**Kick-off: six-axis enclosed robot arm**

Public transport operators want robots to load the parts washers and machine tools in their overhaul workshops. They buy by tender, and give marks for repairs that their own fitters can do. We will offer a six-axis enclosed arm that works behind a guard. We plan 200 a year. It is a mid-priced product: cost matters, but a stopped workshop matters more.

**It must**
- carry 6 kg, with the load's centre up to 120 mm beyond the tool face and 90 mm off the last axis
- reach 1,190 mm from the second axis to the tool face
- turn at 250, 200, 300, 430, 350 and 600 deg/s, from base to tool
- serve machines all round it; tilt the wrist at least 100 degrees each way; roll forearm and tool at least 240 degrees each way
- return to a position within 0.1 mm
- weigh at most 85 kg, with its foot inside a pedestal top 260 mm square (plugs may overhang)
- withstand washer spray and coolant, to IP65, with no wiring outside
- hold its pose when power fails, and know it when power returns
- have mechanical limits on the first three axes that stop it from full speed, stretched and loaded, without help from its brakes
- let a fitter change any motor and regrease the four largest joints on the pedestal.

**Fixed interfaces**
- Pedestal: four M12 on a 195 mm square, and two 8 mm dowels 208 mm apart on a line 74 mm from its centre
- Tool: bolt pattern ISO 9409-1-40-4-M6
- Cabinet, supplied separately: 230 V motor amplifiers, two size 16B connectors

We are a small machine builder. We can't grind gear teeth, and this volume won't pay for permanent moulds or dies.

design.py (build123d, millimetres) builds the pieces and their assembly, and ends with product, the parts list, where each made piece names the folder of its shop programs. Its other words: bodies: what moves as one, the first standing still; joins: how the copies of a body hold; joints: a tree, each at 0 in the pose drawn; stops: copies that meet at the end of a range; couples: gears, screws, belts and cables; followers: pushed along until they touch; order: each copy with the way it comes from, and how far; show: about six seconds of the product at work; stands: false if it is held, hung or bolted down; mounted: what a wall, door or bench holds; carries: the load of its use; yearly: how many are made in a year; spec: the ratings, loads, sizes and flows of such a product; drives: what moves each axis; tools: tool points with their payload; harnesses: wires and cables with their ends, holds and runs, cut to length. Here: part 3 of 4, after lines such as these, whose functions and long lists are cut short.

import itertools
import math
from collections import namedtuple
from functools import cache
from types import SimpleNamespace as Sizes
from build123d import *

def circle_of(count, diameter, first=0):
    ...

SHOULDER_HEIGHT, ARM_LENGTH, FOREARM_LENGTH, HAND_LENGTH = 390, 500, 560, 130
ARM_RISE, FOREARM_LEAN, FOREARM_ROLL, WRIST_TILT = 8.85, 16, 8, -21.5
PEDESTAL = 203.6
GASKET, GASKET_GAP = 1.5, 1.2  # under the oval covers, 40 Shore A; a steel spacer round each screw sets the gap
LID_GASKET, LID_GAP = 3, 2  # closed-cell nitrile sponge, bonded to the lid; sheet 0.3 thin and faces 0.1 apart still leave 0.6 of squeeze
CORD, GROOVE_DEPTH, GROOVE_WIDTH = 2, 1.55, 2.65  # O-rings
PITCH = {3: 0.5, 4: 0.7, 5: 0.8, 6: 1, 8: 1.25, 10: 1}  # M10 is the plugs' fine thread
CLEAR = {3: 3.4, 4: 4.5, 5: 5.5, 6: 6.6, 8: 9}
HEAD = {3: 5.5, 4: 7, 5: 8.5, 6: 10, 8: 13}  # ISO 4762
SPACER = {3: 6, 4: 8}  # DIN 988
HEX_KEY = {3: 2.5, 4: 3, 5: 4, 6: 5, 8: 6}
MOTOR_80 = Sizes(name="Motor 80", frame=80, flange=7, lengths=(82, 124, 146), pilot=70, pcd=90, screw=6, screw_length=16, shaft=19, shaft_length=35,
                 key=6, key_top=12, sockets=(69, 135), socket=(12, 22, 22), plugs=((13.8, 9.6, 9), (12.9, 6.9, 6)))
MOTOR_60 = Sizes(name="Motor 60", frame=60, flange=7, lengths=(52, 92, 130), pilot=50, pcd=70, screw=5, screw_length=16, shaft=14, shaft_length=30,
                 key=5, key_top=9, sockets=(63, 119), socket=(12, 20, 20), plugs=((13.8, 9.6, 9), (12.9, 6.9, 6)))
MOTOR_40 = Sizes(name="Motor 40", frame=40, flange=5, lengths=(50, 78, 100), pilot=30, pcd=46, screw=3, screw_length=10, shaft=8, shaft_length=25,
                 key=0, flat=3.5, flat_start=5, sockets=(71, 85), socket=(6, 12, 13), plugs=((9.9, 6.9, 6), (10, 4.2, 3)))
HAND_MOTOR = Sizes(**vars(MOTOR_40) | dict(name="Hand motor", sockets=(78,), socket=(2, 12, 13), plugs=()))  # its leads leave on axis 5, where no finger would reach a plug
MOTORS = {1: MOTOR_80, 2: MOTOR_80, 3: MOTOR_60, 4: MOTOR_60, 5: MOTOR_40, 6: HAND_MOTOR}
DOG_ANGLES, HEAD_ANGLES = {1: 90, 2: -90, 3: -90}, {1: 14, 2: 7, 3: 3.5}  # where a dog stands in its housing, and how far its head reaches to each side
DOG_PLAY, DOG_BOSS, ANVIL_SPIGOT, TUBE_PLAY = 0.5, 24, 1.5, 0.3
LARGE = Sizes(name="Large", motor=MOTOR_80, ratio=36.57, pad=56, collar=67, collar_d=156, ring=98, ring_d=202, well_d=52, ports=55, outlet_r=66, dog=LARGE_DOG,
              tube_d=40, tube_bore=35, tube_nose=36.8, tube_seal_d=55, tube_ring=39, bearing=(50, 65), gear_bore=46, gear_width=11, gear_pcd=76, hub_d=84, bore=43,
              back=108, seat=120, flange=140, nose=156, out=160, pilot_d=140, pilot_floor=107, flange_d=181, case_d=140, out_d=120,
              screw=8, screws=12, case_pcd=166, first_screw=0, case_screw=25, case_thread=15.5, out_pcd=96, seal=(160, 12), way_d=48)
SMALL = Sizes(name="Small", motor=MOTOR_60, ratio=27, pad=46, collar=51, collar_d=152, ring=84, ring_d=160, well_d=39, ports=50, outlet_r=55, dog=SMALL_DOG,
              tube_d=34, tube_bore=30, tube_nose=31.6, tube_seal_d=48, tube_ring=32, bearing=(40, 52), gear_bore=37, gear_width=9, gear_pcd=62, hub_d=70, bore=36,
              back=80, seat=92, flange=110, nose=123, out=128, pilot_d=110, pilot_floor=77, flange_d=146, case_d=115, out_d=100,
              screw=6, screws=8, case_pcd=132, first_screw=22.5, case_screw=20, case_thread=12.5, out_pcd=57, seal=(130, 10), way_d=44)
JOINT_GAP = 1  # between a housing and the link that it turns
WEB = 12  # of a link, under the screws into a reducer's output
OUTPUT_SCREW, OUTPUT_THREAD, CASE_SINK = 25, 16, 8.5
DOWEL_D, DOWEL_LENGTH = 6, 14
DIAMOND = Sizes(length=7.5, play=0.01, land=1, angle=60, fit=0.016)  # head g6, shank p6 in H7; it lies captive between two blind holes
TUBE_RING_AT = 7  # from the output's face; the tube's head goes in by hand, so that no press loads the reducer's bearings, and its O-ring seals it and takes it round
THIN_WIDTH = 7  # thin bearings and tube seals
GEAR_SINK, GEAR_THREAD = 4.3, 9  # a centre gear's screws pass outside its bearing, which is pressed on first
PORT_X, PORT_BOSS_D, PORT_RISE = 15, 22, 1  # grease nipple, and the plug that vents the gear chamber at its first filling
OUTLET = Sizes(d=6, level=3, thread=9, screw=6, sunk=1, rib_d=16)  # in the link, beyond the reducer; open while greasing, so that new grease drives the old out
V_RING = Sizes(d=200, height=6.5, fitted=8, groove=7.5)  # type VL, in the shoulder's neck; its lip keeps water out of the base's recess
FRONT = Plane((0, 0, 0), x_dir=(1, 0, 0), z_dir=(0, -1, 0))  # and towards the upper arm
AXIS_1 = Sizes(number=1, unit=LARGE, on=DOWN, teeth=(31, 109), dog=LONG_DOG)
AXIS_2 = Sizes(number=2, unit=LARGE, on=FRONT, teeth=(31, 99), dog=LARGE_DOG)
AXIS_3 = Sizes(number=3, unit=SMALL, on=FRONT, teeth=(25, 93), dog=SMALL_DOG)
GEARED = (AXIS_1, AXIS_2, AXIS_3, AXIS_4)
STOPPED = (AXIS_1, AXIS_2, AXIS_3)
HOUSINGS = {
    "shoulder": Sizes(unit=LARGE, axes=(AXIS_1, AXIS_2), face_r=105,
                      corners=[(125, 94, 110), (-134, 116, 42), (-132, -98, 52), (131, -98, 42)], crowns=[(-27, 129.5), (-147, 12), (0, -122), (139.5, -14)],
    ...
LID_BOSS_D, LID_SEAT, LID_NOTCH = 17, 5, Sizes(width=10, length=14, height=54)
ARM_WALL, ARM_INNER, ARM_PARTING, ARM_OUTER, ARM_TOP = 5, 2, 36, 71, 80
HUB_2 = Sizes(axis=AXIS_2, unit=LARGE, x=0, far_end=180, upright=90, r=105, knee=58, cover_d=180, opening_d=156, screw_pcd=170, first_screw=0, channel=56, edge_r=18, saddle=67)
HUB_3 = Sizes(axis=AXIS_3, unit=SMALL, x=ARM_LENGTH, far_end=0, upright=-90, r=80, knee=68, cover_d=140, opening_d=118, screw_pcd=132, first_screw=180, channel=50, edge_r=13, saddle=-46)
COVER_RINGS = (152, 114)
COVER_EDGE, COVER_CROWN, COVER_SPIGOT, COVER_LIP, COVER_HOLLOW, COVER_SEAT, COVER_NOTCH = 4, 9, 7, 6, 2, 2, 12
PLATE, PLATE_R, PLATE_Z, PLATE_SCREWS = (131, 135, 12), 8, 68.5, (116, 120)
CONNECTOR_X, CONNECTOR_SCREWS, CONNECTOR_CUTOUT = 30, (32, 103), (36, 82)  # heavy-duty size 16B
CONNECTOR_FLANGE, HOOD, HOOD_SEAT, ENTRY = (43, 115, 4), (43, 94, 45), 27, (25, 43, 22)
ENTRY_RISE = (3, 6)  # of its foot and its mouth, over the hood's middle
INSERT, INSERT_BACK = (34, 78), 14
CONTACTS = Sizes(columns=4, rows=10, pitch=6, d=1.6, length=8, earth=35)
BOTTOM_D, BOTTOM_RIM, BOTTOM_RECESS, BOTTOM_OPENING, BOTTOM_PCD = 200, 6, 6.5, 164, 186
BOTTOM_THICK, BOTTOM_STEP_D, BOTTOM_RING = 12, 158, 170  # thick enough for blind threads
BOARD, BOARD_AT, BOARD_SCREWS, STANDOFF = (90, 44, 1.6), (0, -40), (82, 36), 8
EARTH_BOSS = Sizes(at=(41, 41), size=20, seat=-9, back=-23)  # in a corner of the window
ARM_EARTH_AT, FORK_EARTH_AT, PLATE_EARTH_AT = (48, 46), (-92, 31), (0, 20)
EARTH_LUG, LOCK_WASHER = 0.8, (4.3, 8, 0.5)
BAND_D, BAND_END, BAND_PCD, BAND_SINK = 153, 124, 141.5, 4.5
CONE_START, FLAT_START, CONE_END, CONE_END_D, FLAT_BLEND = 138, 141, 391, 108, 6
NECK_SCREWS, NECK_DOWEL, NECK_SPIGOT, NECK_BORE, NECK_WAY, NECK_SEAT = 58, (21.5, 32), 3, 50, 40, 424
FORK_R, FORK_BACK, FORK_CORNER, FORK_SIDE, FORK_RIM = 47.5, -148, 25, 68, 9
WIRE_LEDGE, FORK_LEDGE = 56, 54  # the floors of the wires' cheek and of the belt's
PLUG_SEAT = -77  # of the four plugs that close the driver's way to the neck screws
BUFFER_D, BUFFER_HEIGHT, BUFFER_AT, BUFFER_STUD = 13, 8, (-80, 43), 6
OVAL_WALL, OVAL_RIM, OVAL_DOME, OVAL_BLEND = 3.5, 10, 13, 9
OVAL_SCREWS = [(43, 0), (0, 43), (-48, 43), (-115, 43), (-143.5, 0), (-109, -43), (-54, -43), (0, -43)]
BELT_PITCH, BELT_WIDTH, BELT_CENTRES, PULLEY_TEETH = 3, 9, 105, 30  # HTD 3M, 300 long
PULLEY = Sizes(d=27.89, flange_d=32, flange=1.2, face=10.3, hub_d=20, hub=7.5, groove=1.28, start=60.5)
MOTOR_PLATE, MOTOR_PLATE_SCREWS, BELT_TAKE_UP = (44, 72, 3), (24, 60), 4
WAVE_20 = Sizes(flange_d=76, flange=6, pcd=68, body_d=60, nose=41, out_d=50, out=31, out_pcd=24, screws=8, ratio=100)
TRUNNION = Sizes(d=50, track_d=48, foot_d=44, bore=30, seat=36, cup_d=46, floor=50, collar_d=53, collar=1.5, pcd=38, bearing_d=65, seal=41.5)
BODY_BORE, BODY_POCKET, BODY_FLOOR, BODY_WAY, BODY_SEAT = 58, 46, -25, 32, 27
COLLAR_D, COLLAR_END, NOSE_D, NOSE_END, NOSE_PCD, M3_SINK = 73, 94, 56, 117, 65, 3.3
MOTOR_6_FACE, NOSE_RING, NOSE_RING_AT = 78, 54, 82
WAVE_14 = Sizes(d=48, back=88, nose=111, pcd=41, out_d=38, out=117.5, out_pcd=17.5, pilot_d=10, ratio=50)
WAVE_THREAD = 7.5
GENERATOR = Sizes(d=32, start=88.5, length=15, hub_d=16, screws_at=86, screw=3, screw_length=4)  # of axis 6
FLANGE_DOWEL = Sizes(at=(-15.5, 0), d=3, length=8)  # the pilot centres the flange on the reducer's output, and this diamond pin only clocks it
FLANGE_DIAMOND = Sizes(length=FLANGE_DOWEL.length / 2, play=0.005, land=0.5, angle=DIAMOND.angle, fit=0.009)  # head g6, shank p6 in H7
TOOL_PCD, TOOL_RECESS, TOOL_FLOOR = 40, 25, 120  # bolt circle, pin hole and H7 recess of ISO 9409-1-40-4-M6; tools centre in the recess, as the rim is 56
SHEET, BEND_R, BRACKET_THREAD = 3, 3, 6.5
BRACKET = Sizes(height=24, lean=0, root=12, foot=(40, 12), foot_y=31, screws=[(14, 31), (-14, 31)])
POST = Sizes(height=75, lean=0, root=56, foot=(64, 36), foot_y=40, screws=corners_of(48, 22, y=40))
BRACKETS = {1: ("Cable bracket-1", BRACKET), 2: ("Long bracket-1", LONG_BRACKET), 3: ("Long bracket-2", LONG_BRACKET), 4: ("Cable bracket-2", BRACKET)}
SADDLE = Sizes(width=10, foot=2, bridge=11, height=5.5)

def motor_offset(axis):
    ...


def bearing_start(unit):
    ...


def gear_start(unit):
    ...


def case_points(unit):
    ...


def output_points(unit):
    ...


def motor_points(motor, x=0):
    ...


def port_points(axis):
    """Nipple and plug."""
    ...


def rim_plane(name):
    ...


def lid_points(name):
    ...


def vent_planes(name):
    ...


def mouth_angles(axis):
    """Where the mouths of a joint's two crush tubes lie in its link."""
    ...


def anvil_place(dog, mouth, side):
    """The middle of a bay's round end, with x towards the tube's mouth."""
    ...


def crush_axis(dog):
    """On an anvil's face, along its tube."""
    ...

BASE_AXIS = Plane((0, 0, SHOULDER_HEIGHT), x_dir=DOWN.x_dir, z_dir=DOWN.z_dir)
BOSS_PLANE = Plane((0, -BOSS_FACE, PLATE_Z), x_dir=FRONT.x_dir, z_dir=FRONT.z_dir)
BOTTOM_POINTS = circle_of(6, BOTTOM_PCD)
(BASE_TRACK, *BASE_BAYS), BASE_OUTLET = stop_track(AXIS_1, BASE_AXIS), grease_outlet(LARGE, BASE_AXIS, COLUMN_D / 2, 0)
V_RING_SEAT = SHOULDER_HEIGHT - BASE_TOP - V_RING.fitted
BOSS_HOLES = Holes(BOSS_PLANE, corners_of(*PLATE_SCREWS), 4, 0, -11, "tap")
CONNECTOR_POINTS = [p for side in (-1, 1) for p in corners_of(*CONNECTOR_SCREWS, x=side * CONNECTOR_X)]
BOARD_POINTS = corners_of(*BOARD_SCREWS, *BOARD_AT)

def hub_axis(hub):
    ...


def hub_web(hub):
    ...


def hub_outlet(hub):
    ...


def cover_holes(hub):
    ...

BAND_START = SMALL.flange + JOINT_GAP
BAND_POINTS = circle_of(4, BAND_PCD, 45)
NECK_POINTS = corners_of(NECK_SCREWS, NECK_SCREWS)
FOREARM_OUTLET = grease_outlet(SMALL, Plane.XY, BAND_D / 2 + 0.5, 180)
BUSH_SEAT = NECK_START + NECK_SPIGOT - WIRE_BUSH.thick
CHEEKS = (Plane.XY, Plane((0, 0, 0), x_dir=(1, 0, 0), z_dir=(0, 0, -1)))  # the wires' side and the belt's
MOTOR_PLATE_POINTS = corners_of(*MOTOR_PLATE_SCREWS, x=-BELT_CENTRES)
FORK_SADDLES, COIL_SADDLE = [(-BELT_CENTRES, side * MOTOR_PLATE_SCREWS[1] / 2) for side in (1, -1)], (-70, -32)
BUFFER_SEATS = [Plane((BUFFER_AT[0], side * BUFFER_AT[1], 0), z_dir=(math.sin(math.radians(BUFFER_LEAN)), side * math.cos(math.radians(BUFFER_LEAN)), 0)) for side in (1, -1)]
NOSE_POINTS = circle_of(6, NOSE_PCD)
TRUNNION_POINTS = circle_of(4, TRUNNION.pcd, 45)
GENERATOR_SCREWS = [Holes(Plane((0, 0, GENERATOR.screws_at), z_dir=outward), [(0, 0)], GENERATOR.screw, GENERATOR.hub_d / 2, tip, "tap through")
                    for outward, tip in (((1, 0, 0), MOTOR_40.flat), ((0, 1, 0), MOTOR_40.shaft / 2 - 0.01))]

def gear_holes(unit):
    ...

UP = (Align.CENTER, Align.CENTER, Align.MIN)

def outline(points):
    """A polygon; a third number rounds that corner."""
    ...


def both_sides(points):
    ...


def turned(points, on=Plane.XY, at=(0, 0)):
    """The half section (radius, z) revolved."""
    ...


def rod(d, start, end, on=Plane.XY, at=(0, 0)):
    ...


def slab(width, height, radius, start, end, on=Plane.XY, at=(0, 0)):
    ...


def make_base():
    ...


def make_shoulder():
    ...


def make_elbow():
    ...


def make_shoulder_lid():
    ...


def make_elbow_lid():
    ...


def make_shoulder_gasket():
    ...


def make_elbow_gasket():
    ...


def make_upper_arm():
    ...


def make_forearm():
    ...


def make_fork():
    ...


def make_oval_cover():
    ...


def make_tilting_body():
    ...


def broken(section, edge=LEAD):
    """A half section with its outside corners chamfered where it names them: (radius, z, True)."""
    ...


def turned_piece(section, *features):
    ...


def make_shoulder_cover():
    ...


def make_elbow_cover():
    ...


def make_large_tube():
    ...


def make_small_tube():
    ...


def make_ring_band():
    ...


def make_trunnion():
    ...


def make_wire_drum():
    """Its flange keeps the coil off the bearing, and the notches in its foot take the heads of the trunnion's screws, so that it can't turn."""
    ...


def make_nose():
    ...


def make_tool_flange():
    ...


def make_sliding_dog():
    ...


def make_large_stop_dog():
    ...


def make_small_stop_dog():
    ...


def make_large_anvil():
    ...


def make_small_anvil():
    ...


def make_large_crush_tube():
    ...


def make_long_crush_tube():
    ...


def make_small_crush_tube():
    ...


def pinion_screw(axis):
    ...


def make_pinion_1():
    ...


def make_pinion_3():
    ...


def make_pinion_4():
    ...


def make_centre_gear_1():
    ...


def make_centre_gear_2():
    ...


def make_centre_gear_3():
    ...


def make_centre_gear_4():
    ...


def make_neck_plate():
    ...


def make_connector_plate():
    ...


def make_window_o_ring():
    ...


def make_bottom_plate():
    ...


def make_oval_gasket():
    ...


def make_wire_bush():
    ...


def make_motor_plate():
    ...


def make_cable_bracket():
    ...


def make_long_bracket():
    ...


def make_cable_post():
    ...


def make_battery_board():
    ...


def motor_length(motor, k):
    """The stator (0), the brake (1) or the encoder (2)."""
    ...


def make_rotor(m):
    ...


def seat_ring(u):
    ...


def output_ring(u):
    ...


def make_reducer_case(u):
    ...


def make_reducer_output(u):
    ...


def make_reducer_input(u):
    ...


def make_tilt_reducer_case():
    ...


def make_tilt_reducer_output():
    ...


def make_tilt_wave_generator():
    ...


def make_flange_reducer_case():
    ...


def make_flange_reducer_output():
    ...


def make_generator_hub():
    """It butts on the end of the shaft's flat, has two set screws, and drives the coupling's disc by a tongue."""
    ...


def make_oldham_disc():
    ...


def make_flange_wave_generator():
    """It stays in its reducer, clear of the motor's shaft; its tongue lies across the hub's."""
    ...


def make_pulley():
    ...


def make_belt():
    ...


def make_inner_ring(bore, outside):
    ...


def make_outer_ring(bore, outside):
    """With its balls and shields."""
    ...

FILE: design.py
def make_lip_seal(shaft, outside, width):
    """DIN 3760 A; the air side lies on z = 0."""
    section = [(0.93, 0), (1, 0.1), (1, 0.9), (0.93, 1), (0.72, 1), (0.72, 0.28), (0.4, 0.28), (0.36, 0.5), (0.46, 0.66), (0.36, 0.92), (0.2, 0.92), (0, 0.74), (0, 0.66), (0.2, 0.28), (0.22, 0)]
    return turned_piece([(shaft / 2 + a * (outside - shaft) / 2, b * width) for a, b in section])


def make_v_ring():
    """From its back; the lip is drawn 0.2 into the face that it sweeps."""
    tip, high = V_RING.fitted + 0.2, V_RING.height
    return turned_piece([(V_RING.d / 2 + r, z) for r, z in ((0, 0), (5, 0), (5, 4), (2, 4.6), (high, tip - 0.8), (high - 0.5, tip), (1, 6), (0, 6))])


def make_o_ring(bore):
    with BuildPart() as ring:
        Torus((bore + CORD) / 2, CORD / 2)
    return ring.part


def with_socket(section, across, top, depth):
    with BuildPart() as screw:
        add(turned(section))
        with BuildSketch(Plane.XY.offset(top)):
            RegularPolygon(across / 2, 6, major_radius=False)
        extrude(amount=-depth, mode=Mode.SUBTRACT)
    return screw.part


def make_cap_screw(d, length):
    return with_socket(broken([(0, -length), (d / 2, -length, True), (d / 2, 0), (HEAD[d] / 2, 0), (HEAD[d] / 2, d, True), (0, d)], d / 10), HEX_KEY[d], d, 0.55 * d)


def make_countersunk_screw(length):
    return with_socket([(0, -length), (2, -length), (2, -2.48), (4.48, 0), (0, 0)], 2.5, 0, 1.8)


def make_set_screw(d, length):
    return with_socket(broken([(0, -length), (d / 2, -length, True), (d / 2, 0), (0, 0)]), d / 2, 0, 0.4 * d)


def make_screw_plug():
    return with_socket(broken([(0, -8), (5, -8, True), (5, 0), (7, 0), (7, 3, True), (0, 3)]), 5, 3, 5)


NIPPLE_D = 6  # thread, major diameter
NIPPLE_DEEP = 5.5  # length of the thread
NIPPLE_AF = 7  # hexagon, across flats
NIPPLE_BODY = 3  # height of the hexagon
NIPPLE_ANGLE = 0  # the head's lean from the thread's axis
NIPPLE_Z = 3  # height at which the head's axis leaves the thread's
NIPPLE_OUT = 0  # along the head's axis to its foot
NIPPLE_HEAD = 6.5  # diameter of the head's bead, which the coupler grips


def make_grease_nipple():
    lean = math.radians(NIPPLE_ANGLE)
    along = (math.sin(lean), 0, math.cos(lean))
    with BuildPart() as nipple:
        Cylinder(NIPPLE_D / 2, NIPPLE_DEEP, align=(Align.CENTER, Align.CENTER, Align.MAX))
        chamfer(nipple.edges().group_by(Axis.Z)[0], 0.6)
        with BuildSketch():
            RegularPolygon(NIPPLE_AF / 2, 6, major_radius=False, rotation=30)  # a flat faces +x
        extrude(amount=NIPPLE_BODY)
        with BuildSketch(Plane(origin=(0, 0, NIPPLE_Z), x_dir=(along[2], 0, -along[0]), z_dir=(0, -1, 0))):  # half the head
            f = NIPPLE_OUT
            Polygon((0, 0), (3, 0), (3, f), (2.45, f + 1.4), (2.45, f + 2.8), (NIPPLE_HEAD / 2, f + 3.8), (NIPPLE_HEAD / 2, f + 4.9), (1.6, f + 7.5), (0, f + 7.5), align=None)
        revolve(axis=Axis((0, 0, NIPPLE_Z), along))
        with Locations(Plane(origin=(0, 0, NIPPLE_Z), x_dir=(along[2], 0, -along[0]), z_dir=along).offset(NIPPLE_OUT + 7.5)):
            Cylinder(1, 1, mode=Mode.SUBTRACT)
            with Locations((0, 0, -0.9)):
                Sphere(0.9)  # the ball that closes it
        with Locations((0, 0, -NIPPLE_DEEP)):
            Cylinder(1.25, NIPPLE_DEEP + NIPPLE_Z, align=(Align.CENTER, Align.CENTER, Align.MIN), mode=Mode.SUBTRACT)
    return nipple.part


def make_buffer():
    return turned([(0, -BUFFER_STUD), (2, -BUFFER_STUD), (2, 0), (BUFFER_D / 2, 0), (BUFFER_D / 2, BUFFER_HEIGHT, 1), (0, BUFFER_HEIGHT)])


def make_standoff():
    with BuildPart() as standoff:
        with BuildSketch():
            RegularPolygon(2.75, 6, major_radius=False)
        extrude(amount=STANDOFF)
        add(rod(3, -4, 0))
        add(rod(3, STANDOFF - 6, STANDOFF), mode=Mode.SUBTRACT)
    return standoff.part


def make_lock_washer():
    bore, outside, thick = LOCK_WASHER
    with BuildPart() as washer:
        with BuildSketch():
            Circle(outside / 2)
            Circle(bore / 2, mode=Mode.SUBTRACT)
            with PolarLocations(outside / 2, 8):
                Rectangle(2, 1, mode=Mode.SUBTRACT)
        extrude(amount=thick)
    return washer.part


def make_spacer(d, gap):
    return turned_piece([(d / 2 + 0.1, 0), (SPACER[d] / 2, 0), (SPACER[d] / 2, gap), (d / 2 + 0.1, gap)])


def make_dowel(d, length):
    return turned_piece(broken([(0, 0), (d / 2, 0, True), (d / 2, length, True), (0, length)]))


def make_diamond_pin(diameter, length, diamond):
    """The head stands on z = 0, with its lands along x; the round shank is pressed into the link."""
    d, r = diamond, diameter / 2
    head, shank, waist = r - d.play / 2, r + d.fit / 2, d.land / 2 + r * math.tan(math.radians(d.angle / 2))
    with BuildPart() as pin:
        add(turned(broken([(0, 0), (head, 0, True), (head, d.length), (shank, d.length), (shank, length, True), (0, length)])))
        with BuildSketch():
            Circle(diameter)
            Polygon((0, -waist), (r, -d.land / 2), (r, d.land / 2), (0, waist), (-r, d.land / 2), (-r, -d.land / 2), align=None, mode=Mode.SUBTRACT)
        extrude(amount=d.length, mode=Mode.SUBTRACT)
    return pin.part


def make_saddle():
    s = SADDLE
    with BuildPart() as saddle:
        with BuildSketch():
            with Locations((0, s.bridge / 2)):
                RectangleRounded(s.width, s.bridge + 9, 2)
            Circle(CLEAR[4] / 2, mode=Mode.SUBTRACT)
        extrude(amount=s.foot)
        with Locations((0, s.bridge, s.foot)):
            Box(s.width, 5, s.height - s.foot, align=UP)
            Box(5.5, 5, 2, align=UP, mode=Mode.SUBTRACT)
    return saddle.part


def make_connector_housing():
    with BuildPart() as shell:
        with BuildSketch():
            RectangleRounded(*CONNECTOR_FLANGE[:2], 3)
            with GridLocations(*CONNECTOR_SCREWS, 2, 2):
                Circle(CLEAR[4] / 2, mode=Mode.SUBTRACT)
        extrude(amount=CONNECTOR_FLANGE[2])
        add(slab(HOOD[0] - 1, HOOD[1] - 1, 4, 0, HOOD_SEAT))
        add(slab(*INSERT, 2, 0, HOOD_SEAT), mode=Mode.SUBTRACT)
    return shell.part


def make_connector_insert(pins):
    c = CONTACTS
    with BuildPart() as insert:
        add(slab(*INSERT, 2, -INSERT_BACK, HOOD_SEAT))
        with BuildSketch(Plane.XY.offset(HOOD_SEAT)):
            with GridLocations(c.pitch, c.pitch, c.columns, c.rows):
                Circle(c.d / 2)
        extrude(amount=c.length if pins else -c.length, mode=Mode.ADD if pins else Mode.SUBTRACT)
    return insert.part


def make_connector_hood():
    width, length, height = HOOD
    with BuildPart() as hood:
        extrude(Plane.YZ * outline(both_sides([(length / 2, 0), (length / 2, 12), (length / 2 - 4.5, height, 4)])), amount=width / 2, both=True)
        fillet([e for face in hood.faces().filter_by(Axis.X) for e in face.edges() if e.center().Z > 0], 3)
        add(slab(*INSERT, 2, 0, height - 4), mode=Mode.SUBTRACT)
    return hood.part


def make_cable_entry():
    width, length, height = ENTRY
    with BuildPart() as entry:
        with BuildSketch(Plane((0, ENTRY_RISE[0], 0))):
            SlotOverall(length, width, rotation=90)
        with BuildSketch(Plane((0, ENTRY_RISE[1], height))):
            SlotOverall(width - 1, width - 1.5, rotation=90)
        loft()
    return entry.part


# ---------------------------------------------------------------- where everything lies

FLIP = Rot(180, 0, 0)
BASE = Pos(0, 0, PEDESTAL)
SHOULDER = BASE * Pos(0, 0, SHOULDER_HEIGHT)
ARM = SHOULDER * FRONT.location * Rot(0, 0, ARM_RISE) * Pos(0, 0, LARGE.flange + JOINT_GAP)
ELBOW = Pos((ARM * hub_axis(HUB_3).location).position) * Rot(0, -FOREARM_LEAN, 0)
FOREARM = ELBOW * Rot(180, 0, 0) * Rot(0, 0, FOREARM_ROLL)
FORK = FOREARM * Plane((0, 0, FOREARM_LENGTH), x_dir=(0, 0, 1), z_dir=(0, 1, 0)).location
TILT = FORK * Rot(0, 0, WRIST_TILT)
NOSE = TILT * Plane.YZ.location
HOUSING_AT = {"shoulder": SHOULDER, "elbow": ELBOW}
CASE_AT = {a.number: (SHOULDER if a.unit is LARGE else ELBOW) * a.on.location for a in GEARED}
OUTPUT_AT = {1: BASE * BASE_AXIS.location, 2: ARM * hub_axis(HUB_2).location, 3: ARM * hub_axis(HUB_3).location, 4: FOREARM}
BELT_SIDE = FORK * CHEEKS[1].location
MOTOR_AT = {a.number: CASE_AT[a.number] * Pos(motor_offset(a), 0, a.unit.pad) for a in GEARED}
MOTOR_AT[5] = BELT_SIDE * Pos(-BELT_CENTRES, 0, FORK_LEDGE) * Rot(0, 0, 180)
MOTOR_AT[6] = NOSE * Pos(0, 0, MOTOR_6_FACE) * Rot(0, 0, -90)
PULLEY_AT = [MOTOR_AT[5] * Pos(0, 0, PULLEY.start - FORK_LEDGE), BELT_SIDE * Pos(0, 0, PULLEY.start)]
PLATE_AT = BASE * BOSS_PLANE.location
CONNECTOR_AT = [PLATE_AT * Pos(side * CONNECTOR_X, 0, PLATE[2]) for side in (-1, 1)]
BOTTOM_TOP = BOTTOM_RECESS - BOTTOM_RIM + BOTTOM_THICK
EARTHS = [PLATE_AT * Pos(*EARTH_BOSS.at, EARTH_BOSS.seat), ARM * Pos(*ARM_EARTH_AT, hub_web(HUB_2)), FORK * Pos(*FORK_EARTH_AT, WIRE_LEDGE), PLATE_AT * Pos(*PLATE_EARTH_AT) * FLIP]
COVER_AT = [ARM * Pos(hub.x, 0, ARM_TOP) * Rot(0, 0, hub.first_screw) for hub in (HUB_2, HUB_3)]
LID_AT = {name: place * rim_plane(name).location * Pos(0, 0, LID_GAP) for name, place in HOUSING_AT.items()}
OVAL_AT = [FORK * cheek.location * Pos(0, 0, FORK_SIDE + GASKET_GAP) for cheek in CHEEKS]
BRACKET_AT = {a.number: CASE_AT[a.number] * Pos(0, 0, a.unit.pad) * Rot(0, 180, 0) for a in GEARED}
SADDLE_AT = [*[ARM * Pos(hub.x + hub.saddle, -SADDLE.bridge, hub_web(hub)) for hub in (HUB_2, HUB_3)],
             *[FORK * Pos(*p, WIRE_LEDGE) * Rot(0, 0, turn) for p, turn in zip([*FORK_SADDLES, COIL_SADDLE], (180, 0, 0))]]
VENT_AT = {name: [place * on.offset(-0.6).location for on in vent_planes(name)] for name, place in HOUSING_AT.items()}
OUTLET_AT = {k: place * way_out.on.offset(way_out.start - OUTLET.sunk).location
             for k, place, (_, way_out) in ((1, BASE, BASE_OUTLET), (2, ARM, hub_outlet(HUB_2)), (3, ARM, hub_outlet(HUB_3)), (4, FOREARM, FOREARM_OUTLET))}
DOG_AT = {k: CASE_AT[k] * Rot(0, 0, angle) for k, angle in DOG_ANGLES.items()}
GENERATOR_AT = MOTOR_AT[6] * Pos(0, 0, -MOTOR_6_FACE)
UNDER, UNDER_LID = Pos(0, 0, -(GASKET + GASKET_GAP) / 2), Pos(0, 0, -LID_GASKET)  # a gasket, drawn unsqueezed below its cover


def spots(places, points=((0, 0),), z=0, flipped=False):
    """Places at these points and this height, in each of the given places."""
    return [place * Pos(x, y, z) * (FLIP if flipped else Pos()) for place in (places if isinstance(places, list) else [places]) for x, y in points]


def both(table, unit):
    return [table[a.number] for a in GEARED if a.unit is unit]


def framed(motor):
    return [MOTOR_AT[k] for k in MOTORS if MOTORS[k] is motor]


def anvils(*axes):
    return [OUTPUT_AT[a.number] * Pos(0, 0, a.unit.flange + JOINT_GAP) * anvil_place(a.dog, mouth, side) for a in axes for mouth, side in zip(mouth_angles(a), (-1, 1))]


def crush_tubes(*axes):
    return [place * crush_axis(a.dog).location for a in axes for place in anvils(a)]


def ports(k):
    return [p for a in GEARED for p in spots(CASE_AT[a.number], [port_points(a)[k]], a.unit.collar - PORT_RISE, True)]


# A pinion with an even number of teeth turns a tooth to the centre gear, which then stands half a pitch on
GEAR_AT = {a.number: CASE_AT[a.number] * Rot(0, 0, 0 if a.teeth[0] % 2 else 180 / a.teeth[1]) for a in GEARED}

if __name__ == "__main__":
    def at(places, piece):
        return [place * piece for place in places]

    assembly = Compound(children=[
        BASE * make_base(),  # Base-1
        SHOULDER * make_shoulder(),  # Shoulder-1
        ARM * make_upper_arm(),  # Upper arm-1
        ELBOW * make_elbow(),  # Elbow-1
        FOREARM * make_ring_band(),  # Ring band-1
        FOREARM * make_forearm(),  # Forearm-1
        FOREARM * make_neck_plate(),  # Neck plate-1
        FORK * make_fork(),  # Fork-1
        TILT * make_tilting_body(),  # Tilting body-1
        NOSE * make_nose(),  # Nose-1
        NOSE * make_tool_flange(),  # Tool flange-1

        LID_AT["shoulder"] * make_shoulder_lid(),  # Shoulder lid-1
        LID_AT["elbow"] * make_elbow_lid(),  # Elbow lid-1
        LID_AT["shoulder"] * UNDER_LID * make_shoulder_gasket(),  # Shoulder gasket-1
        LID_AT["elbow"] * UNDER_LID * make_elbow_gasket(),  # Elbow gasket-1
        *at([p for name in HOUSINGS for p in spots(LID_AT[name], lid_points(name), LID_SEAT)], make_cap_screw(4, 16)),  # Lid screw
        *at([p for name in HOUSINGS for p in spots(LID_AT[name], lid_points(name), -LID_GAP)], make_spacer(4, LID_GAP)),  # Lid spacer
        *at([*VENT_AT["shoulder"], *VENT_AT["elbow"]], make_set_screw(6, 5)),  # Test port screw
        COVER_AT[0] * make_shoulder_cover(),  # Shoulder cover-1
        COVER_AT[1] * make_elbow_cover(),  # Elbow cover-1
        COVER_AT[0] * Pos(0, 0, -COVER_SPIGOT / 2) * make_o_ring(COVER_RINGS[0]),  # Shoulder cover O-ring-1
        COVER_AT[1] * Pos(0, 0, -COVER_SPIGOT / 2) * make_o_ring(COVER_RINGS[1]),  # Elbow cover O-ring-1
        *at([p for place, hub in zip(COVER_AT, (HUB_2, HUB_3)) for p in spots(place, cover_holes(hub).points, COVER_SEAT)], make_cap_screw(4, 10)),  # Cover screw
        *at(OVAL_AT, make_oval_cover()),  # Oval cover
        *at([place * UNDER for place in OVAL_AT], make_oval_gasket()),  # Oval gasket
        *at(spots(OVAL_AT, OVAL_SCREWS, OVAL_WALL - 0.5), make_cap_screw(3, 10)),  # Oval cover screw
        *at(spots(OVAL_AT, OVAL_SCREWS, -GASKET_GAP), make_spacer(3, GASKET_GAP)),  # Oval spacer

        PLATE_AT * make_connector_plate(),  # Connector plate-1
        PLATE_AT * Pos(0, 0, GROOVE_DEPTH / 2) * make_window_o_ring(),  # Window O-ring-1
        *at(spots(PLATE_AT, BOSS_HOLES.points, PLATE[2]), make_cap_screw(4, 20)),  # Connector plate screw
        CONNECTOR_AT[0] * make_connector_housing(),  # Connector housing-1
        CONNECTOR_AT[0] * make_connector_insert(pins=True),  # Connector insert-1
        CONNECTOR_AT[0] * Pos(0, 0, HOOD_SEAT) * make_connector_hood(),  # Connector hood-1
        CONNECTOR_AT[0] * Pos(0, 0, HOOD_SEAT + HOOD[2]) * make_cable_entry(),  # Cable entry-1
        CONNECTOR_AT[1] * make_connector_housing(),  # Signal housing-1
        CONNECTOR_AT[1] * make_connector_insert(pins=False),  # Signal insert-1
        CONNECTOR_AT[1] * Pos(0, 0, HOOD_SEAT) * make_connector_hood(),  # Signal hood-1
        CONNECTOR_AT[1] * Pos(0, 0, HOOD_SEAT + HOOD[2]) * make_cable_entry(),  # Signal entry-1
        *at(spots(PLATE_AT, CONNECTOR_POINTS, PLATE[2] + CONNECTOR_FLANGE[2]), make_cap_screw(4, 10)),  # Connector screw
        BASE * Pos(0, 0, BOTTOM_TOP - BOTTOM_THICK) * make_bottom_plate(),  # Bottom plate-1
        BASE * Pos(0, 0, BOTTOM_RECESS - GROOVE_DEPTH / 2) * make_o_ring(BOTTOM_RING),  # Bottom O-ring-1
        *at(spots(BASE, BOTTOM_POINTS, BOTTOM_TOP - BOTTOM_THICK, True), make_countersunk_screw(12)),  # Bottom screw
        BASE * Pos(*BOARD_AT, BOTTOM_TOP + STANDOFF) * make_battery_board(),  # Battery board-1
        *at(spots(BASE, BOARD_POINTS, BOTTOM_TOP), make_standoff()),  # Standoff
        *at(spots(BASE, BOARD_POINTS, BOTTOM_TOP + STANDOFF + BOARD[2]), make_cap_screw(3, 6)),  # Board screw
        *at(spots(EARTHS, z=EARTH_LUG), make_lock_washer()),  # Earth lock washer
        *at(spots(EARTHS, z=EARTH_LUG + LOCK_WASHER[2]), make_cap_screw(4, 6)),  # Earth screw
        BASE * Pos(0, 0, BOTTOM_TOP) * make_cable_post(),  # Cable post-1
        *at(spots(BASE, POST.screws, BOTTOM_TOP + SHEET), make_cap_screw(4, 8)),  # Post screw
        *at([BRACKET_AT[1], BRACKET_AT[4]], make_cable_bracket()),  # Cable bracket
        *at([BRACKET_AT[2], BRACKET_AT[3]], make_long_bracket()),  # Long bracket
        *at(spots(list(BRACKET_AT.values()), BRACKET.screws, SHEET), make_cap_screw(4, 8)),  # Bracket screw
        *at(SADDLE_AT, make_saddle()),  # Tie mount
        *at(spots(SADDLE_AT, z=SADDLE.foot), make_cap_screw(4, 8)),  # Tie mount screw
        FOREARM * Pos(0, 0, BUSH_SEAT) * make_wire_bush(),  # Wire bush-1
        TILT * make_wire_drum(),  # Wire drum-1

        DOG_AT[1] * Pos(0, 0, DOG_PLAY) * make_sliding_dog(),  # Sliding dog-1
        DOG_AT[2] * make_large_stop_dog(),  # Large stop dog-1
        DOG_AT[3] * make_small_stop_dog(),  # Small stop dog-1
        *at(anvils(AXIS_1, AXIS_2), make_large_anvil()),  # Large anvil
        *at(anvils(AXIS_3), make_small_anvil()),  # Small anvil
        *at(crush_tubes(AXIS_1), make_long_crush_tube()),  # Long crush tube
        *at(crush_tubes(AXIS_2), make_large_crush_tube()),  # Large crush tube
        *at(crush_tubes(AXIS_3), make_small_crush_tube()),  # Small crush tube
        CASE_AT[1] * Pos(0, 0, V_RING_SEAT) * make_v_ring(),  # V-ring-1

        *at(both(CASE_AT, LARGE), make_reducer_case(LARGE)),  # Large reducer case
        *at(both(OUTPUT_AT, LARGE), make_reducer_output(LARGE)),  # Large reducer output
        *at(both(GEAR_AT, LARGE), make_reducer_input(LARGE)),  # Large reducer input
        *at(both(OUTPUT_AT, LARGE), make_large_tube()),  # Large tube
        *at(spots(both(OUTPUT_AT, LARGE), z=LARGE.out - TUBE_RING_AT), make_o_ring(LARGE.tube_ring)),  # Large tube O-ring
        *at(spots(both(CASE_AT, LARGE), z=LARGE.collar), make_lip_seal(LARGE.tube_d, LARGE.tube_seal_d, THIN_WIDTH)),  # Large tube seal
        *at(spots(both(OUTPUT_AT, LARGE), z=LARGE.nose - 1 - LARGE.seal[1]), make_lip_seal(LARGE.case_d, *LARGE.seal)),  # Large joint seal
        *at(spots(both(CASE_AT, LARGE), z=LARGE.seat + GROOVE_DEPTH / 2), make_o_ring(seat_ring(LARGE))),  # Large seat O-ring
        *at(spots(both(OUTPUT_AT, LARGE), z=LARGE.out - GROOVE_DEPTH / 2), make_o_ring(output_ring(LARGE))),  # Large output O-ring
        *at(spots(both(CASE_AT, LARGE), z=bearing_start(LARGE)), make_outer_ring(*LARGE.bearing)),  # Large bearing outer ring
        *at(spots(both(GEAR_AT, LARGE), z=bearing_start(LARGE)), make_inner_ring(*LARGE.bearing)),  # Large bearing inner ring
        *at(spots(both(CASE_AT, LARGE), case_points(LARGE), LARGE.flange - CASE_SINK), make_cap_screw(LARGE.screw, LARGE.case_screw)),  # Large case screw
        *at(spots(both(OUTPUT_AT, LARGE), output_points(LARGE), LARGE.out + WEB), make_cap_screw(LARGE.screw, OUTPUT_SCREW)),  # Large output screw

        *at(both(CASE_AT, SMALL), make_reducer_case(SMALL)),  # Small reducer case
        *at(both(OUTPUT_AT, SMALL), make_reducer_output(SMALL)),  # Small reducer output
        *at(both(GEAR_AT, SMALL), make_reducer_input(SMALL)),  # Small reducer input
        *at(both(OUTPUT_AT, SMALL), make_small_tube()),  # Small tube
        *at(spots(both(OUTPUT_AT, SMALL), z=SMALL.out - TUBE_RING_AT), make_o_ring(SMALL.tube_ring)),  # Small tube O-ring
        *at(spots(both(CASE_AT, SMALL), z=SMALL.collar), make_lip_seal(SMALL.tube_d, SMALL.tube_seal_d, THIN_WIDTH)),  # Small tube seal
        *at(spots(both(OUTPUT_AT, SMALL), z=SMALL.nose - 1 - SMALL.seal[1]), make_lip_seal(SMALL.case_d, *SMALL.seal)),  # Small joint seal
        *at(spots(both(CASE_AT, SMALL), z=SMALL.seat + GROOVE_DEPTH / 2), make_o_ring(seat_ring(SMALL))),  # Small seat O-ring
        *at(spots(both(OUTPUT_AT, SMALL), z=SMALL.out - GROOVE_DEPTH / 2), make_o_ring(output_ring(SMALL))),  # Small output O-ring
        *at(spots(both(CASE_AT, SMALL), z=bearing_start(SMALL)), make_outer_ring(*SMALL.bearing)),  # Small bearing outer ring
        *at(spots(both(GEAR_AT, SMALL), z=bearing_start(SMALL)), make_inner_ring(*SMALL.bearing)),  # Small bearing inner ring
        *at(spots(both(CASE_AT, SMALL), case_points(SMALL), SMALL.flange - CASE_SINK), make_cap_screw(SMALL.screw, SMALL.case_screw)),  # Small case screw
        *at(spots(both(OUTPUT_AT, SMALL), output_points(SMALL), SMALL.out + WEB), make_cap_screw(SMALL.screw, OUTPUT_SCREW)),  # Small output screw

        GEAR_AT[1] * make_centre_gear_1(),  # Centre gear 1-1
        GEAR_AT[2] * make_centre_gear_2(),  # Centre gear 2-1
        GEAR_AT[3] * make_centre_gear_3(),  # Centre gear 3-1
        GEAR_AT[4] * make_centre_gear_4(),  # Centre gear 4-1
        *at([p for a in GEARED for p in spots(GEAR_AT[a.number], gear_holes(a.unit)[0].points, gear_start(a.unit) + GEAR_SINK, True)], make_cap_screw(4, 12)),  # Gear screw
        *at(framed(MOTOR_80), make_pinion_1()),  # Pinion 1
        MOTOR_AT[3] * make_pinion_3(),  # Pinion 3-1
        MOTOR_AT[4] * make_pinion_4(),  # Pinion 4-1
        *at([MOTOR_AT[a.number] * pinion_screw(a).on.offset(a.unit.motor.shaft / 2 + 3.99).location for a in GEARED], make_set_screw(4, 4)),  # Pinion set screw
        *at([OUTPUT_AT[a.number] * Pos(0, a.unit.out_pcd / 2, a.unit.out - DIAMOND.length) for a in GEARED], make_diamond_pin(DOWEL_D, DOWEL_LENGTH, DIAMOND)),  # Output dowel
        *at(ports(0), make_grease_nipple()),  # Grease nipple
        *at(ports(1), make_screw_plug()),  # Grease plug
        *at(OUTLET_AT.values(), make_set_screw(OUTLET.d, OUTLET.screw)),  # Grease outlet screw

        *at(framed(MOTOR_80), motor_length(MOTOR_80, 0)),  # Motor 80 stator
        *at(framed(MOTOR_80), motor_length(MOTOR_80, 1)),  # Motor 80 brake
        *at(framed(MOTOR_80), motor_length(MOTOR_80, 2)),  # Motor 80 encoder
        *at(framed(MOTOR_80), make_rotor(MOTOR_80)),  # Motor 80 rotor
        *at(framed(MOTOR_60), motor_length(MOTOR_60, 0)),  # Motor 60 stator
        *at(framed(MOTOR_60), motor_length(MOTOR_60, 1)),  # Motor 60 brake
        *at(framed(MOTOR_60), motor_length(MOTOR_60, 2)),  # Motor 60 encoder
        *at(framed(MOTOR_60), make_rotor(MOTOR_60)),  # Motor 60 rotor
        MOTOR_AT[5] * motor_length(MOTOR_40, 0),  # Motor 40 stator-1
        MOTOR_AT[5] * motor_length(MOTOR_40, 1),  # Motor 40 brake-1
        MOTOR_AT[5] * motor_length(MOTOR_40, 2),  # Motor 40 encoder-1
        MOTOR_AT[5] * make_rotor(MOTOR_40),  # Motor 40 rotor-1
        MOTOR_AT[6] * motor_length(HAND_MOTOR, 0),  # Hand motor stator-1
        MOTOR_AT[6] * motor_length(HAND_MOTOR, 1),  # Hand motor brake-1
        MOTOR_AT[6] * motor_length(HAND_MOTOR, 2),  # Hand motor encoder-1
        MOTOR_AT[6] * make_rotor(HAND_MOTOR),  # Hand motor rotor-1

        *at(spots(FOREARM, BAND_POINTS, BAND_START + BAND_SINK, True), make_cap_screw(4, 16)),  # Band screw

        *at(spots(FOREARM, NECK_POINTS, NECK_SEAT), make_cap_screw(5, 45)),  # Neck screw
        FOREARM * Pos(*NECK_DOWEL, CONE_END - 8) * make_dowel(4, 24),  # Neck dowel-1
        *at(spots(FORK * Plane.YZ.location, NECK_POINTS, PLUG_SEAT), make_screw_plug()),  # Access plug
        *at([FORK * seat.location for seat in BUFFER_SEATS], make_buffer()),  # Buffer
        BELT_SIDE * make_tilt_reducer_case(),  # Tilt reducer case-1
        TILT * CHEEKS[1].location * make_tilt_reducer_output(),  # Tilt reducer output-1
        BELT_SIDE * make_tilt_wave_generator(),  # Tilt wave generator-1
        *at(spots(BELT_SIDE, circle_of(WAVE_20.screws, WAVE_20.pcd), FORK_LEDGE + WAVE_20.flange), make_cap_screw(3, 12)),  # Tilt case screw
        *at(spots(TILT, circle_of(WAVE_20.screws, WAVE_20.out_pcd), -BODY_SEAT), make_cap_screw(4, 10)),  # Tilt output screw
        MOTOR_AT[5] * make_motor_plate(),  # Motor plate-1
        *at(spots(BELT_SIDE, MOTOR_PLATE_POINTS, FORK_LEDGE + MOTOR_PLATE[2]), make_cap_screw(4, 10)),  # Motor plate screw
        *at(PULLEY_AT, make_pulley()),  # Pulley
        *at([place * Pos(MOTOR_40.flat + 6, 0, PULLEY.hub / 2) * Rot(0, 90, 0) for place in PULLEY_AT], make_set_screw(4, 6)),  # Pulley set screw
        PULLEY_AT[1] * Pos(-BELT_CENTRES / 2, 0, PULLEY.hub + PULLEY.flange + PULLEY.face / 2) * make_belt(),  # Belt-1
        TILT * make_trunnion(),  # Trunnion-1
        *at(spots(TILT, TRUNNION_POINTS, TRUNNION.floor), make_cap_screw(3, 20)),  # Trunnion screw
        FORK * Pos(0, 0, TRUNNION.seal) * make_lip_seal(TRUNNION.track_d, TRUNNION.bearing_d, THIN_WIDTH),  # Trunnion seal-1
        FORK * Pos(0, 0, WIRE_LEDGE - THIN_WIDTH) * make_outer_ring(TRUNNION.d, TRUNNION.bearing_d),  # Trunnion bearing outer ring-1
        TILT * Pos(0, 0, WIRE_LEDGE - THIN_WIDTH) * make_inner_ring(TRUNNION.d, TRUNNION.bearing_d),  # Trunnion bearing inner ring-1
        NOSE * make_flange_reducer_case(),  # Flange reducer case-1
        NOSE * make_flange_reducer_output(),  # Flange reducer output-1
        GENERATOR_AT * make_flange_wave_generator(),  # Flange wave generator-1
        GENERATOR_AT * make_oldham_disc(),  # Oldham disc-1
        GENERATOR_AT * make_generator_hub(),  # Generator hub-1
        *at([GENERATOR_AT * screw.on.offset(screw.end + GENERATOR.screw_length).location for screw in GENERATOR_SCREWS], make_set_screw(GENERATOR.screw, GENERATOR.screw_length)),  # Generator set screw
        NOSE * Pos(*FLANGE_DOWEL.at, WAVE_14.out - FLANGE_DIAMOND.length) * Rot(0, 0, 90) * make_diamond_pin(FLANGE_DOWEL.d, FLANGE_DOWEL.length, FLANGE_DIAMOND),  # Flange dowel-1
        NOSE * Pos(0, 0, WAVE_14.nose + 5) * FLIP * make_lip_seal(WAVE_14.out_d, WAVE_14.d, 5),  # Nose seal-1
        NOSE * Pos(0, 0, NOSE_RING_AT) * make_o_ring(NOSE_RING),  # Nose O-ring-1
        *at(spots(NOSE, circle_of(4, WAVE_14.pcd), MOTOR_6_FACE + M3_SINK, True), make_cap_screw(3, 12)),  # Flange reducer screw
        *at(spots(NOSE, NOSE_POINTS, COLLAR_END - M3_SINK), make_cap_screw(3, 12)),  # Nose screw
        *at(spots(NOSE, circle_of(6, WAVE_14.out_pcd), TOOL_FLOOR), make_cap_screw(4, 8)),  # Flange screw
        *at(spots(framed(MOTOR_80), motor_points(MOTOR_80), -MOTOR_80.flange, True), make_cap_screw(MOTOR_80.screw, MOTOR_80.screw_length)),  # Motor 80 screw
        *at(spots(framed(MOTOR_60), motor_points(MOTOR_60), -MOTOR_60.flange, True), make_cap_screw(MOTOR_60.screw, MOTOR_60.screw_length)),  # Motor 60 screw
        *at(spots(MOTOR_AT[5], motor_points(MOTOR_40), -MOTOR_40.flange, True), make_cap_screw(MOTOR_40.screw, MOTOR_40.flange + MOTOR_PLATE[2])),  # Motor 5 screw
        *at(spots(MOTOR_AT[6], motor_points(MOTOR_40), -MOTOR_40.flange, True), make_cap_screw(MOTOR_40.screw, MOTOR_40.screw_length)),  # Motor 6 screw
    ])


# ---------------------------------------------------------------- pieces

def point(place, *local):
    return [round(v, 3) for v in (place * Pos(*local)).position]


def way(place, *local):
    return [round(v, 6) for v in (place * Pos(*(local or (0, 0, 1)))).position - place.position]


def copies(name, count, first=1):
    return [f"{name}-{k}" for k in range(first, first + count)]


def of_joint(axis, *names, count=1):
    """The copies that a cycloidal joint has of the pieces of its size."""
    return [copy for name in names for copy in copies(f"{axis.unit.name} {name}", count, (axis.number - 1) % 2 * count + 1)]


def tubes_of(axis):
    """The two crush tubes of a stopped axis."""
    return copies({1: "Long crush tube", 2: "Large crush tube", 3: "Small crush tube"}[axis.number], 2)


def of_motor(number, *names, count=1):
    before = sum(MOTORS[k] is MOTORS[number] for k in range(1, number))
    return [copy for name in names for copy in copies(f"{MOTORS[number].name} {name}", count, before * count + 1)]


def tapped(points, d, start, end):
    return [{"male": False, "d": d, "pitch": PITCH[d], "from": [x, y, start], "to": [x, y, end]} for x, y in points]


def stud(d, length):
    return [{"male": True, "d": d, "pitch": PITCH[d], "from": [0, 0, 0], "to": [0, 0, -length]}]


def bought(name, material, finish, grams, threads=None):
    return {"bought": name, "material": material, "finish": finish, "grams": grams, **({"threads": threads} if threads else {})}


CAST, BAR, GEAR_STEEL, NITRILE = "aluminium A356", "aluminium 6061-T6", "case-hardening steel 16MnCr5", "rubber NBR"
BRACKET_STEEL, DOG_STEEL = "structural steel S355", "alloy steel 42CrMo4"  # dogs and anvils are cut from quenched and tempered bar
CRUSH_ALLOY, ACETAL, SPONGE = "aluminium 6063-T6", "acetal (POM)", "foam"
VIOLET, SLATE = "#8c8cf5 paint", "#73739b paint"
MADE = [(["Base", "Shoulder", "Upper arm", "Elbow", "Forearm", "Shoulder lid", "Elbow lid", "Oval cover"], CAST, VIOLET), (["Fork", "Tilting body"], CAST, SLATE),
        (["Ring band", "Nose"], BAR, VIOLET), (["Shoulder cover", "Elbow cover"], BAR, "#ffff14 paint"), (["Neck plate"], BAR, "#77787f paint"),
        (["Connector plate"], BAR, "#8cfff5 paint"), (["Bottom plate"], BAR, "aluminium"), (["Tool flange"], "stainless steel 303", VIOLET),
        (["Trunnion", "Large tube", "Small tube"], "stainless steel 303", "stainless steel"),
        (["Pinion 1", "Pinion 3", "Pinion 4", *[f"Centre gear {a.number}" for a in GEARED]], GEAR_STEEL, "steel"),
        (["Sliding dog", "Large stop dog", "Small stop dog", "Large anvil", "Small anvil"], DOG_STEEL, "zinc steel"), (["Long crush tube", "Large crush tube", "Small crush tube"], CRUSH_ALLOY, "aluminium"),
        (["Motor plate"], "steel DC01", "zinc steel"), (["Cable bracket", "Long bracket", "Cable post"], BRACKET_STEEL, "zinc steel"), (["Battery board"], "FR4", "green plastic"),
        (["Oval gasket", "Wire bush"], NITRILE, "black rubber"), (["Shoulder gasket", "Elbow gasket"], SPONGE, "black rubber"), (["Wire drum"], ACETAL, "white plastic")]
PIECES = {name: {"folder": name.lower().replace(" ", "_"), "material": material, "finish": finish} for names, material, finish in MADE for name in names}

# Screws are class 12.9, set with medium thread locker on degreased faces. Anaerobic sealant closes the metal joints that have no O-ring: motor flanges 1 to 4,
# ring band, neck plate, trunnion, both seats of the tilt reducer, nipples, grease outlets and test ports. Neither, nor the grease, is drawn or listed as a join
# In and on the castings M8, M6 and M5 are tightened to 25, 12 and 7.5 N m: 18, 12 and 9 kN, at most 275 MPa under a head.
# By friction alone a large output then holds 1550 N m, a small one 410 and the neck 220
STANDARD = {"ISO4762 M3x6": ["Board screw"], "ISO4762 M3x8": ["Motor 5 screw"], "ISO4762 M3x10": ["Oval cover screw", "Motor 6 screw"],
            "ISO4762 M3x12": ["Tilt case screw", "Flange reducer screw", "Nose screw"], "ISO4762 M3x20": ["Trunnion screw"],
            "ISO4762 M4x6": ["Earth screw"], "ISO4762 M4x8": ["Bracket screw", "Post screw", "Tie mount screw", "Flange screw"],
            "ISO4762 M4x10": ["Cover screw", "Connector screw", "Motor plate screw", "Tilt output screw"], "ISO4762 M4x12": ["Gear screw"],
            "ISO4762 M4x16": ["Band screw", "Lid screw"], "ISO4762 M4x20": ["Connector plate screw"], "ISO4762 M5x16": ["Motor 60 screw"], "ISO4762 M5x45": ["Neck screw"],
            "ISO4762 M6x16": ["Motor 80 screw"], "ISO4762 M6x20": ["Small case screw"], "ISO4762 M6x25": ["Small output screw"],
            "ISO4762 M8x25": ["Large case screw", "Large output screw"], "ISO10642 M4x12": ["Bottom screw"],
            "ISO4026 M3x4": ["Generator set screw"], "ISO4026 M4x4": ["Pinion set screw"], "ISO4026 M4x6": ["Pulley set screw"],
            "ISO4026 M6x5": ["Test port screw"], "ISO4026 M6x6": ["Grease outlet screw"],
            "ISO2338 4x24": ["Neck dowel"],
            **{f"ORING {bore}x{CORD}": [f"{name} O-ring"] for name, bore in zip(("Shoulder cover", "Elbow cover", "Bottom", "Nose"), (*COVER_RINGS, BOTTOM_RING, NOSE_RING))}}
PIECES |= {name: {"bought": size} for size, names in STANDARD.items() for name in names}

for u, name, grams in ((LARGE, "hollow cycloidal reducer 27C, 36.57 to 1, 265 N m, 662 N m peak, main bearings for 980 N m", (4100, 3600, 600)),
                       (SMALL, "hollow cycloidal reducer 10C, 27 to 1, 98 N m, 245 N m peak, main bearings for 686 N m", (2250, 2050, 300))):
    face, bearing = gear_start(u) + u.gear_width, f"thin section ball bearing {u.bearing[0]} x {u.bearing[1]} x {THIN_WIDTH}, radial"
    PIECES |= {f"{u.name} reducer case": bought(name, "alloy steel", "grey steel", grams[0]),
               f"{u.name} reducer output": bought(name, "alloy steel", "bright steel", grams[1], tapped(output_points(u), u.screw, u.out, u.out - OUTPUT_THREAD)),
               f"{u.name} reducer input": bought(name, "alloy steel", "bright steel", grams[2], tapped(gear_holes(u)[0].points, 4, face, face + GEAR_THREAD)),
               f"{u.name} tube seal": bought(f"rotary shaft seal {u.tube_d} x {u.tube_seal_d} x {THIN_WIDTH}, type A, nbr", "rubber", "grey rubber", 15),
               f"{u.name} joint seal": bought(f"rotary shaft seal {u.case_d} x {u.seal[0]} x {u.seal[1]}, type A, nbr", "rubber", "black rubber", u.case_d // 2),
               f"{u.name} seat O-ring": {"bought": f"ORING {seat_ring(u)}x{CORD}"}, f"{u.name} output O-ring": {"bought": f"ORING {output_ring(u)}x{CORD}"},
               f"{u.name} tube O-ring": {"bought": f"ORING {u.tube_ring}x{CORD}"},
               f"{u.name} bearing outer ring": bought(bearing, "bearing steel", "ground steel", u.bearing[0] - 20),
               f"{u.name} bearing inner ring": bought(bearing, "bearing steel", "ground steel", u.bearing[0] - 28)}

WRIST_MOTOR = "100 W, 0.32 N m, 0.95 N m peak, 1.1 A", (280, 170, 50, 90)
for motor, rating, grams in ((MOTOR_80, "1000 W, 3.2 N m, 9.5 N m peak, 5.7 A", (1850, 700, 200, 750)), (MOTOR_60, "400 W, 1.27 N m, 3.8 N m peak, 2.6 A", (850, 400, 150, 300)),
                             (MOTOR_40, *WRIST_MOTOR), (HAND_MOTOR, *WRIST_MOTOR)):
    name = f"AC servo motor, {motor.frame} mm frame, 230 V {rating}, 6000 rpm, with 24 V brake, absolute encoder, shaft seal and {'sockets' if motor.plugs else 'flexing leads'}"
    for part, material, finish, weight in zip(("stator", "brake", "encoder", "rotor"), ("aluminium", "steel", "PBT-GF30", "steel"), ("white paint", "#ececec paint", "white plastic", "bright steel"), grams):
        PIECES[f"{motor.name} {part}"] = bought(name, material, finish, weight)

TILT_REDUCER = "strain wave reducer, flat sealed unit 20, 100 to 1, 28 N m, 57 N m peak, with crossed roller bearing"
FLANGE_REDUCER = "strain wave reducer, small high-torque unit 14, 50 to 1, 7 N m, 23 N m peak, with crossed roller bearing and Oldham input"
CONNECTORS = {"male": ("Connector housing", "Connector insert", "Connector hood", "Cable entry"), "female": ("Signal housing", "Signal insert", "Signal hood", "Signal entry")}
CONNECTOR_PARTS = (("aluminium", "#cfcdc2 paint", 120), ("PC", "grey plastic", 70), ("aluminium", "#8cff82 paint", 170), ("PA6", "#55554f plastic", 20))
for contacts, parts in CONNECTORS.items():
    name = f"heavy-duty connector set 16B, 40 {contacts} crimp contacts and leading earth, 10 A 250 V, with flange gasket, hood and cable entry"
    PIECES |= {part: bought(name, *data) for part, data in zip(parts, CONNECTOR_PARTS)}

SCREW_PLUG = bought("screw plug M10x1 with captive nbr seal, steel, hexagon socket 5", "mild steel S235", "zinc steel", 7, stud(10, 8))
PIECES |= {
    "Tilt reducer case": bought(TILT_REDUCER, "alloy steel", "grey steel", 330),
    "Tilt reducer output": bought(TILT_REDUCER, "bearing steel", "bright steel", 250, tapped(circle_of(WAVE_20.screws, WAVE_20.out_pcd), 4, WAVE_20.out, WAVE_20.out + WAVE_THREAD)),
    "Tilt wave generator": bought(TILT_REDUCER, "alloy steel", "bright steel", 70),
    "Flange reducer case": bought(FLANGE_REDUCER, "alloy steel", "grey steel", 150, tapped(circle_of(4, WAVE_14.pcd), 3, WAVE_14.back, WAVE_14.back + WAVE_THREAD)),
    "Flange reducer output": bought(FLANGE_REDUCER, "bearing steel", "bright steel", 100, tapped(circle_of(6, WAVE_14.out_pcd), 4, WAVE_14.out, WAVE_14.out - WAVE_THREAD)),
    "Flange wave generator": bought(FLANGE_REDUCER, "alloy steel", "bright steel", 50), "Oldham disc": bought(FLANGE_REDUCER, "alloy steel", "grey steel", 5),
    "Generator hub": bought(FLANGE_REDUCER, "alloy steel", "bright steel", 7,
                            [{"male": False, "d": s.d, "pitch": PITCH[s.d], "from": point(s.on.location, 0, 0, s.end), "to": point(s.on.location, 0, 0, s.start)} for s in GENERATOR_SCREWS]),
    "Trunnion bearing outer ring": PIECES["Large bearing outer ring"], "Trunnion bearing inner ring": PIECES["Large bearing inner ring"],
    "Trunnion seal": bought("rotary shaft seal 48 x 65 x 7, type A, nbr", "rubber", "black rubber", 18),
    "Nose seal": bought("rotary shaft seal 38 x 48 x 5, type A, nbr", "rubber", "black rubber", 6),
    "V-ring": bought("V-ring seal VL-200, nbr, held by its stretch", "rubber", "black rubber", 20),
    "Pulley": bought("timing pulley HTD 3M, 30 teeth, 9 mm belt, bore 8", "aluminium 6061", "aluminium", 24,
                     [{"male": False, "d": 4, "pitch": PITCH[4], "from": [4, 0, PULLEY.hub / 2], "to": [PULLEY.hub_d / 2, 0, PULLEY.hub / 2]}]),
    "Belt": bought("timing belt round-tooth 3 mm, 9 wide, endless, 300 long, 100 teeth", "rubber", "black rubber", 6) | {"flexible": True},
    "Grease nipple": bought("grease nipple M6, DIN 71412 A, straight", "zinc steel", "brass", 3.1, stud(NIPPLE_D, NIPPLE_DEEP)), "Grease plug": SCREW_PLUG, "Access plug": SCREW_PLUG,
    "Buffer": bought(f"polyurethane stop buffer {BUFFER_D} x {BUFFER_HEIGHT} with M4 stud", "TPU", "#6edcd2 plastic", 3, stud(4, BUFFER_STUD)),
    "Output dowel": bought(f"diamond locating pin {DOWEL_D} x {DOWEL_LENGTH}, shank p6, head g6, hardened and ground", "bearing steel", "ground steel", 3),
    "Flange dowel": bought(f"diamond locating pin {FLANGE_DOWEL.d} x {FLANGE_DOWEL.length}, shank p6, head g6, hardened and ground", "bearing steel", "ground steel", 0.4),
    "Standoff": bought("male-female hexagon standoff M3 x 8 + 4, brass", "brass", "brass", 2, stud(3, 4) + tapped([(0, 0)], 3, STANDOFF, STANDOFF - 6)),
    "Earth lock washer": bought("toothed lock washer DIN 6797 A for M4", "spring steel", "zinc steel", 0.1),
    "Lid spacer": bought("spacer ring 4.2 x 8 x 2", "stainless steel", "stainless steel", 0.6),
    "Oval spacer": bought("shim ring DIN 988 3 x 6 x 1.2", "stainless steel", "stainless steel", 0.2),
    "Window O-ring": bought("O-ring 130 x 2, nbr, laid in a rounded square", "rubber", "black rubber", 1.6),
    "Tie mount": bought("screw-on cable tie mount for M4, ties to 5 mm", "PA6", "white plastic", 1),
}


# ---------------------------------------------------------------- bodies, joints and drives

PINIONS = {1: "Pinion 1-1", 2: "Pinion 1-2", 3: "Pinion 3-1", 4: "Pinion 4-1"}
DOGS = {1: "Sliding dog-1", 2: "Large stop dog-1", 3: "Small stop dog-1"}
MOTOR_CASE = ("stator", "brake", "encoder")
VENT_SCREWS = {"shoulder": copies("Test port screw", 1), "elbow": copies("Test port screw", 2, 2)}


def with_housing(a):
    k = a.number
    return [*of_joint(a, "reducer case", "tube seal", "seat O-ring", "bearing outer ring"), *of_joint(a, "case screw", count=a.unit.screws), *of_motor(k, *MOTOR_CASE),
            *of_motor(k, "screw", count=4), f"Grease nipple-{k}", f"Grease plug-{k}", BRACKETS[k][0], *copies("Bracket screw", 2, 2 * k - 1)]


def with_link(a):
    return [*of_joint(a, "reducer output", "tube", "tube O-ring", "joint seal", "output O-ring"), *of_joint(a, "output screw", count=a.unit.screws), f"Output dowel-{a.number}",
            f"Grease outlet screw-{a.number}", *([*of_joint(a, "anvil", count=2), *tubes_of(a)] if a in STOPPED else [])]
